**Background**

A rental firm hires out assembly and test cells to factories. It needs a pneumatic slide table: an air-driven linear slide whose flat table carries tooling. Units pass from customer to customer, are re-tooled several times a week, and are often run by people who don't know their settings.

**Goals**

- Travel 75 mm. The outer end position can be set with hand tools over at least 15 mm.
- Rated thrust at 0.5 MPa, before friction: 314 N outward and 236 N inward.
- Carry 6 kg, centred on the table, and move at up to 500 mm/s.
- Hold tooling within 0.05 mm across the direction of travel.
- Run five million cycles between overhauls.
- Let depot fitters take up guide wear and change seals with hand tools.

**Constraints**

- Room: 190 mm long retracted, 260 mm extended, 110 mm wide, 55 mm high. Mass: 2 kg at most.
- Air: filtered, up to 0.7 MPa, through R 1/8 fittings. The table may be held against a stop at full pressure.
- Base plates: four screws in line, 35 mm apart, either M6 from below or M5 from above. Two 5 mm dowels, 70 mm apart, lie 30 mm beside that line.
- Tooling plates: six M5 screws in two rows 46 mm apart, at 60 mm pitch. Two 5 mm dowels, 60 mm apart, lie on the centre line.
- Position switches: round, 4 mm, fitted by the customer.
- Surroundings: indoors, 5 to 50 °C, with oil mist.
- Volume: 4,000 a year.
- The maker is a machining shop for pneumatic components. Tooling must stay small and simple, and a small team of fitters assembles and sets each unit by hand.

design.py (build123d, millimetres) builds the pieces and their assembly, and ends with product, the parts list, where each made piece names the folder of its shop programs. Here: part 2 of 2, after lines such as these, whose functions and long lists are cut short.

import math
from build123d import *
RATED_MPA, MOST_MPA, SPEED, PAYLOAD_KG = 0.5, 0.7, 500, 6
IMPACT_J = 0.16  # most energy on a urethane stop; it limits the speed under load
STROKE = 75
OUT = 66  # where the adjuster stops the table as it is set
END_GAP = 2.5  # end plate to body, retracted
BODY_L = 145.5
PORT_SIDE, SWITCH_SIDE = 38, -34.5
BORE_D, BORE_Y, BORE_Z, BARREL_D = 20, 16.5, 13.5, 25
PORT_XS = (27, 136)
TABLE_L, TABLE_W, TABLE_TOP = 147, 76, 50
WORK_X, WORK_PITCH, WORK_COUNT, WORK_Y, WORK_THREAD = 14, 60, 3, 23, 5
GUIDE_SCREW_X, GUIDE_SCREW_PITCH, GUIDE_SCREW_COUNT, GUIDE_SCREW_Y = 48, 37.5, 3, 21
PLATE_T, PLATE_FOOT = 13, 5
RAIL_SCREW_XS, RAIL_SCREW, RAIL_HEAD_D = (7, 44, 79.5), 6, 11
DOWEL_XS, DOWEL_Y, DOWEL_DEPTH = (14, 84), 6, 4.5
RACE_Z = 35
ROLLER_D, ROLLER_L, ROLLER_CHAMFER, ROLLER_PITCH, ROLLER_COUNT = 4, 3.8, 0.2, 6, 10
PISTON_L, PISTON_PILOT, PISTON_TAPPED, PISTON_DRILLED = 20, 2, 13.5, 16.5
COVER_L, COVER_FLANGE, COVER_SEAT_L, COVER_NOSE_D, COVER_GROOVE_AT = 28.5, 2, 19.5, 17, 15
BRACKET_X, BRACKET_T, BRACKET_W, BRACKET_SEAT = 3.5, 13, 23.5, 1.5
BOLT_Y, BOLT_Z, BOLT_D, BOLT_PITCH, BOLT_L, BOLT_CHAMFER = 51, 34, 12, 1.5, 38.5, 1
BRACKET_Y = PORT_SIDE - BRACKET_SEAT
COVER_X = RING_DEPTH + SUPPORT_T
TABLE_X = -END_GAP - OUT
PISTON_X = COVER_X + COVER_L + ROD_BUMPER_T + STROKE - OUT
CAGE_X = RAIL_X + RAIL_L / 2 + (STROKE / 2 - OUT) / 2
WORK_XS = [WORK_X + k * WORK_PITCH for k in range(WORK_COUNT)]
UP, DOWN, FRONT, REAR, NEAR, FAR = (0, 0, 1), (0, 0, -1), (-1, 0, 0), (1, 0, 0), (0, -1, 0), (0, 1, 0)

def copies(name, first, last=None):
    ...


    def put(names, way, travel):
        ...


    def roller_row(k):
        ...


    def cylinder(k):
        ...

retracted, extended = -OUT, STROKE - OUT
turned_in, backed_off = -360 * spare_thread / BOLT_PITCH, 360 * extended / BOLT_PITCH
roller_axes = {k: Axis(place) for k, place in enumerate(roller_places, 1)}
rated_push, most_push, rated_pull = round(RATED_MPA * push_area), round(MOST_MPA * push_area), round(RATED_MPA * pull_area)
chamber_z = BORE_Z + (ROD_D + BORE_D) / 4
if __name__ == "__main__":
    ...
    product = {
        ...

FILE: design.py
        "bodies": {
            "body": ["Body-1"],
            "table": ["Table-1", "End plate-1", "Fixed guide-1", "Adjusting guide-1", "End bumper-1", "Magnet-1", "Stop block-1",
                      *copies("Thread insert", 2 * WORK_COUNT), *copies("Guide screw", 2 * GUIDE_SCREW_COUNT), *copies("Preload screw", GUIDE_SCREW_COUNT),
                      *[copy for name in ("End plate screw", "Floating bushing", "Bushing screw", "Rod", "Piston", "Piston seal", "Rod bumper", "Block screw")
                        for copy in copies(name, 2)]],
            "cages": copies("Roller cage", 2),
            **{f"roller {k}": [f"Roller-{k}"] for k in roller_axes},
            "adjuster": ["Adjuster bolt-1", "Adjuster tip-1"],
            "lock nut": ["Lock nut-1"],
        },
        "joins": [["End bumper-1", "End plate-1", "snap"], ["Adjuster tip-1", "Adjuster bolt-1", "snap"], ["Magnet-1", "Piston-1", "glue"],
                  ["Rod bumper-1", "Rod-1", "press"], ["Rod bumper-2", "Rod-2", "press"],
                  ["Rail dowel-1", "Body-1", "press"], ["Rail dowel-2", "Body-1", "press"]],
        "joints": [
            {"name": "slide", "type": "slide", "on": "body", "moves": "table", "at": (CAGE_X, 0, RACE_Z), "axis": FRONT,
             "range": [retracted, extended], "after": {"adjust": backed_off}},
            {"name": "roller rows", "type": "slide", "on": "body", "moves": "cages", "at": (CAGE_X, 0, RACE_Z), "axis": FRONT,
             "range": [retracted / 2, extended / 2]},
            *[{"name": f"roller {k}", "type": "hinge", "on": "cages", "moves": f"roller {k}", "at": axis.position, "axis": axis.direction}
              for k, axis in roller_axes.items()],
            # Bolt and nut run as far as they set the stroke; turned on, both come off their threads
            {"name": "adjust", "type": "screw", "on": "body", "moves": "adjuster", "at": (BRACKET_X, BOLT_Y, BOLT_Z), "axis": FRONT,
             "pitch": BOLT_PITCH, "range": [turned_in, backed_off], "after": {"slide": retracted, "lock": turned_in},
             "holds_by": ["Lock nut-1", "Adjuster bracket-1"]},
            {"name": "lock", "type": "screw", "on": "adjuster", "moves": "lock nut", "at": (BRACKET_X, BOLT_Y, BOLT_Z), "axis": REAR,
             "pitch": BOLT_PITCH, "range": [turned_in, backed_off], "after": {"adjust": backed_off}, "holds_by": ["Lock nut-1", "Adjuster bracket-1"]},
        ],
        # The rollers roll on rail and guide alike, so the cages go half as far as the table
        "couples": [
            {"follows": "roller rows", "drive": "slide", "ratio": 0.5, "between": ["Roller-1", "Rail-1"], "friction": True, "planet": True},
            *[{"follows": f"roller {k}", "drive": "slide", "ratio": math.copysign(math.degrees(1 / ROLLER_D), axis.position.Y),
               "between": [f"Roller-{k}", "Fixed guide-1" if axis.position.Y > 0 else "Adjusting guide-1"], "friction": True, "planet": True}
              for k, axis in roller_axes.items()],
        ],
        "stops": [{"joint": "slide", "at": retracted, "between": ["End bumper-1", "Body-1"]},
                  {"joint": "slide", "at": extended, "between": ["Rod bumper-1", "Rod cover-1"]}],
        # The forces are those of extending; retracting, the rods take away a quarter
        "drives": [{"joint": "slide", "by": ["Body-1", "Piston-1"], "rated": rated_push, "peak": most_push, "speed": SPEED, "brake": False}],
        "tools": [{"on": "Table-1", "at": (TABLE_X + WORK_XS[1], 0, TABLE_TOP), "payload_kg": PAYLOAD_KG}],
        "carries": [{"on": ["Table-1"], "newtons": 10 * PAYLOAD_KG}],
        "stands": False,
        "mounted": ["Body-1"],
        "order": [
            {"put": ["Body-1"]},
            put(copies("Rail dowel", len(DOWEL_XS)), UP, 10),
            # The guide is preloaded and tightened off the body, which covers the guide screws
            {"group": "guide", "steps": [
                {"put": ["Table-1"]},
                put(copies("Thread insert", 2 * WORK_COUNT), UP, 15),
                put(["Fixed guide-1", "Adjusting guide-1"], DOWN, 20),
                put(copies("Guide screw", 2 * GUIDE_SCREW_COUNT), DOWN, 25),
                {"group": "rail", "steps": [{"put": ["Rail-1"]}, put("Roller stopper-1", FRONT, 10), put(copies("Stopper screw", 2), FRONT, 15)]},
                put("@rail", DOWN, 20),
                *roller_row(1), *roller_row(2),
                put("Roller stopper-2", REAR, 10),
                put(copies("Stopper screw", 3, 4), REAR, 15),
                put(copies("Preload screw", GUIDE_SCREW_COUNT), NEAR, 15)]},
            put("@guide", UP, 20),
            put(copies("Rail screw", len(RAIL_SCREW_XS)), DOWN, 45),
            *cylinder(1), *cylinder(2),
            put(copies("Floating bushing", 2), FRONT, 15),
            put(copies("Bushing screw", 2), FRONT, 30),
            {"group": "end plate", "steps": [{"put": ["End plate-1"]}, put("End bumper-1", REAR, 10)]},
            {"put": ["@end plate"], "path": [[0, 0, 19], [-30, 0, 0]]},
            put(copies("End plate screw", 2), FRONT, 25),
            put("Stop block-1", FAR, 15),
            put(copies("Block screw", 2), FAR, 35),
            {"group": "adjuster", "steps": [{"put": ["Adjuster bolt-1"]}, put("Adjuster tip-1", REAR, 10),
                                            put("Adjuster bracket-1", REAR, 30), put("Lock nut-1", FRONT, 25)]},
            put("@adjuster", FAR, 30),
            put(copies("Bracket screw", 2), FAR, 35),
        ],
        "show": [
            {"move": {"slide": retracted}, "seconds": 0.8},
            {"move": {"slide": 0}, "seconds": 0.8},
            {"move": {"slide": retracted}, "seconds": 0.8},
            {"move": {"lock": -360}, "seconds": 0.4},
            {"move": {"adjust": backed_off}, "seconds": 0.8},
            {"move": {"lock": backed_off}, "seconds": 0.8},
            {"move": {"slide": extended}, "seconds": 0.8},
            {"move": {"slide": retracted}, "seconds": 0.8},
            {"move": {"slide": extended}, "seconds": 0.8},
        ],
        "spec": {
            "grams": 1750,  # 1650 for the slide and 100 for the adjuster
            "size": [BODY_L + END_GAP + PLATE_T + OUT, TABLE_W / 2 + BRACKET_Y + BRACKET_W, TABLE_TOP],
            "impact_joules": IMPACT_J,
            "mates": [["Body-1", "G1/8"], ["Body-1", "M6"], ["End plate-1", "M6"]],
            "work": [{"drive": "slide", "by": "fluid", "out": "slide", "travel": STROKE, "newtons": rated_pull, "rated": rated_push}],
            "loads": [{"in": "Body-1", "bar": 10 * MOST_MPA}, {"joint": "slide", "newtons": most_push}],
            "flows": [{"of": "air", "bar": 10 * MOST_MPA, "in": (PORT_XS[0], PORT_SIDE - 2, BORE_Z), "out": (COVER_X + COVER_L + 4, -BORE_Y, chamber_z)},
                      {"of": "air", "bar": 10 * MOST_MPA, "in": (PORT_XS[1], PORT_SIDE - 2, BORE_Z), "out": (PISTON_X + PISTON_L + 4, -BORE_Y, BORE_Z), "bore": 3}],
        },
    }
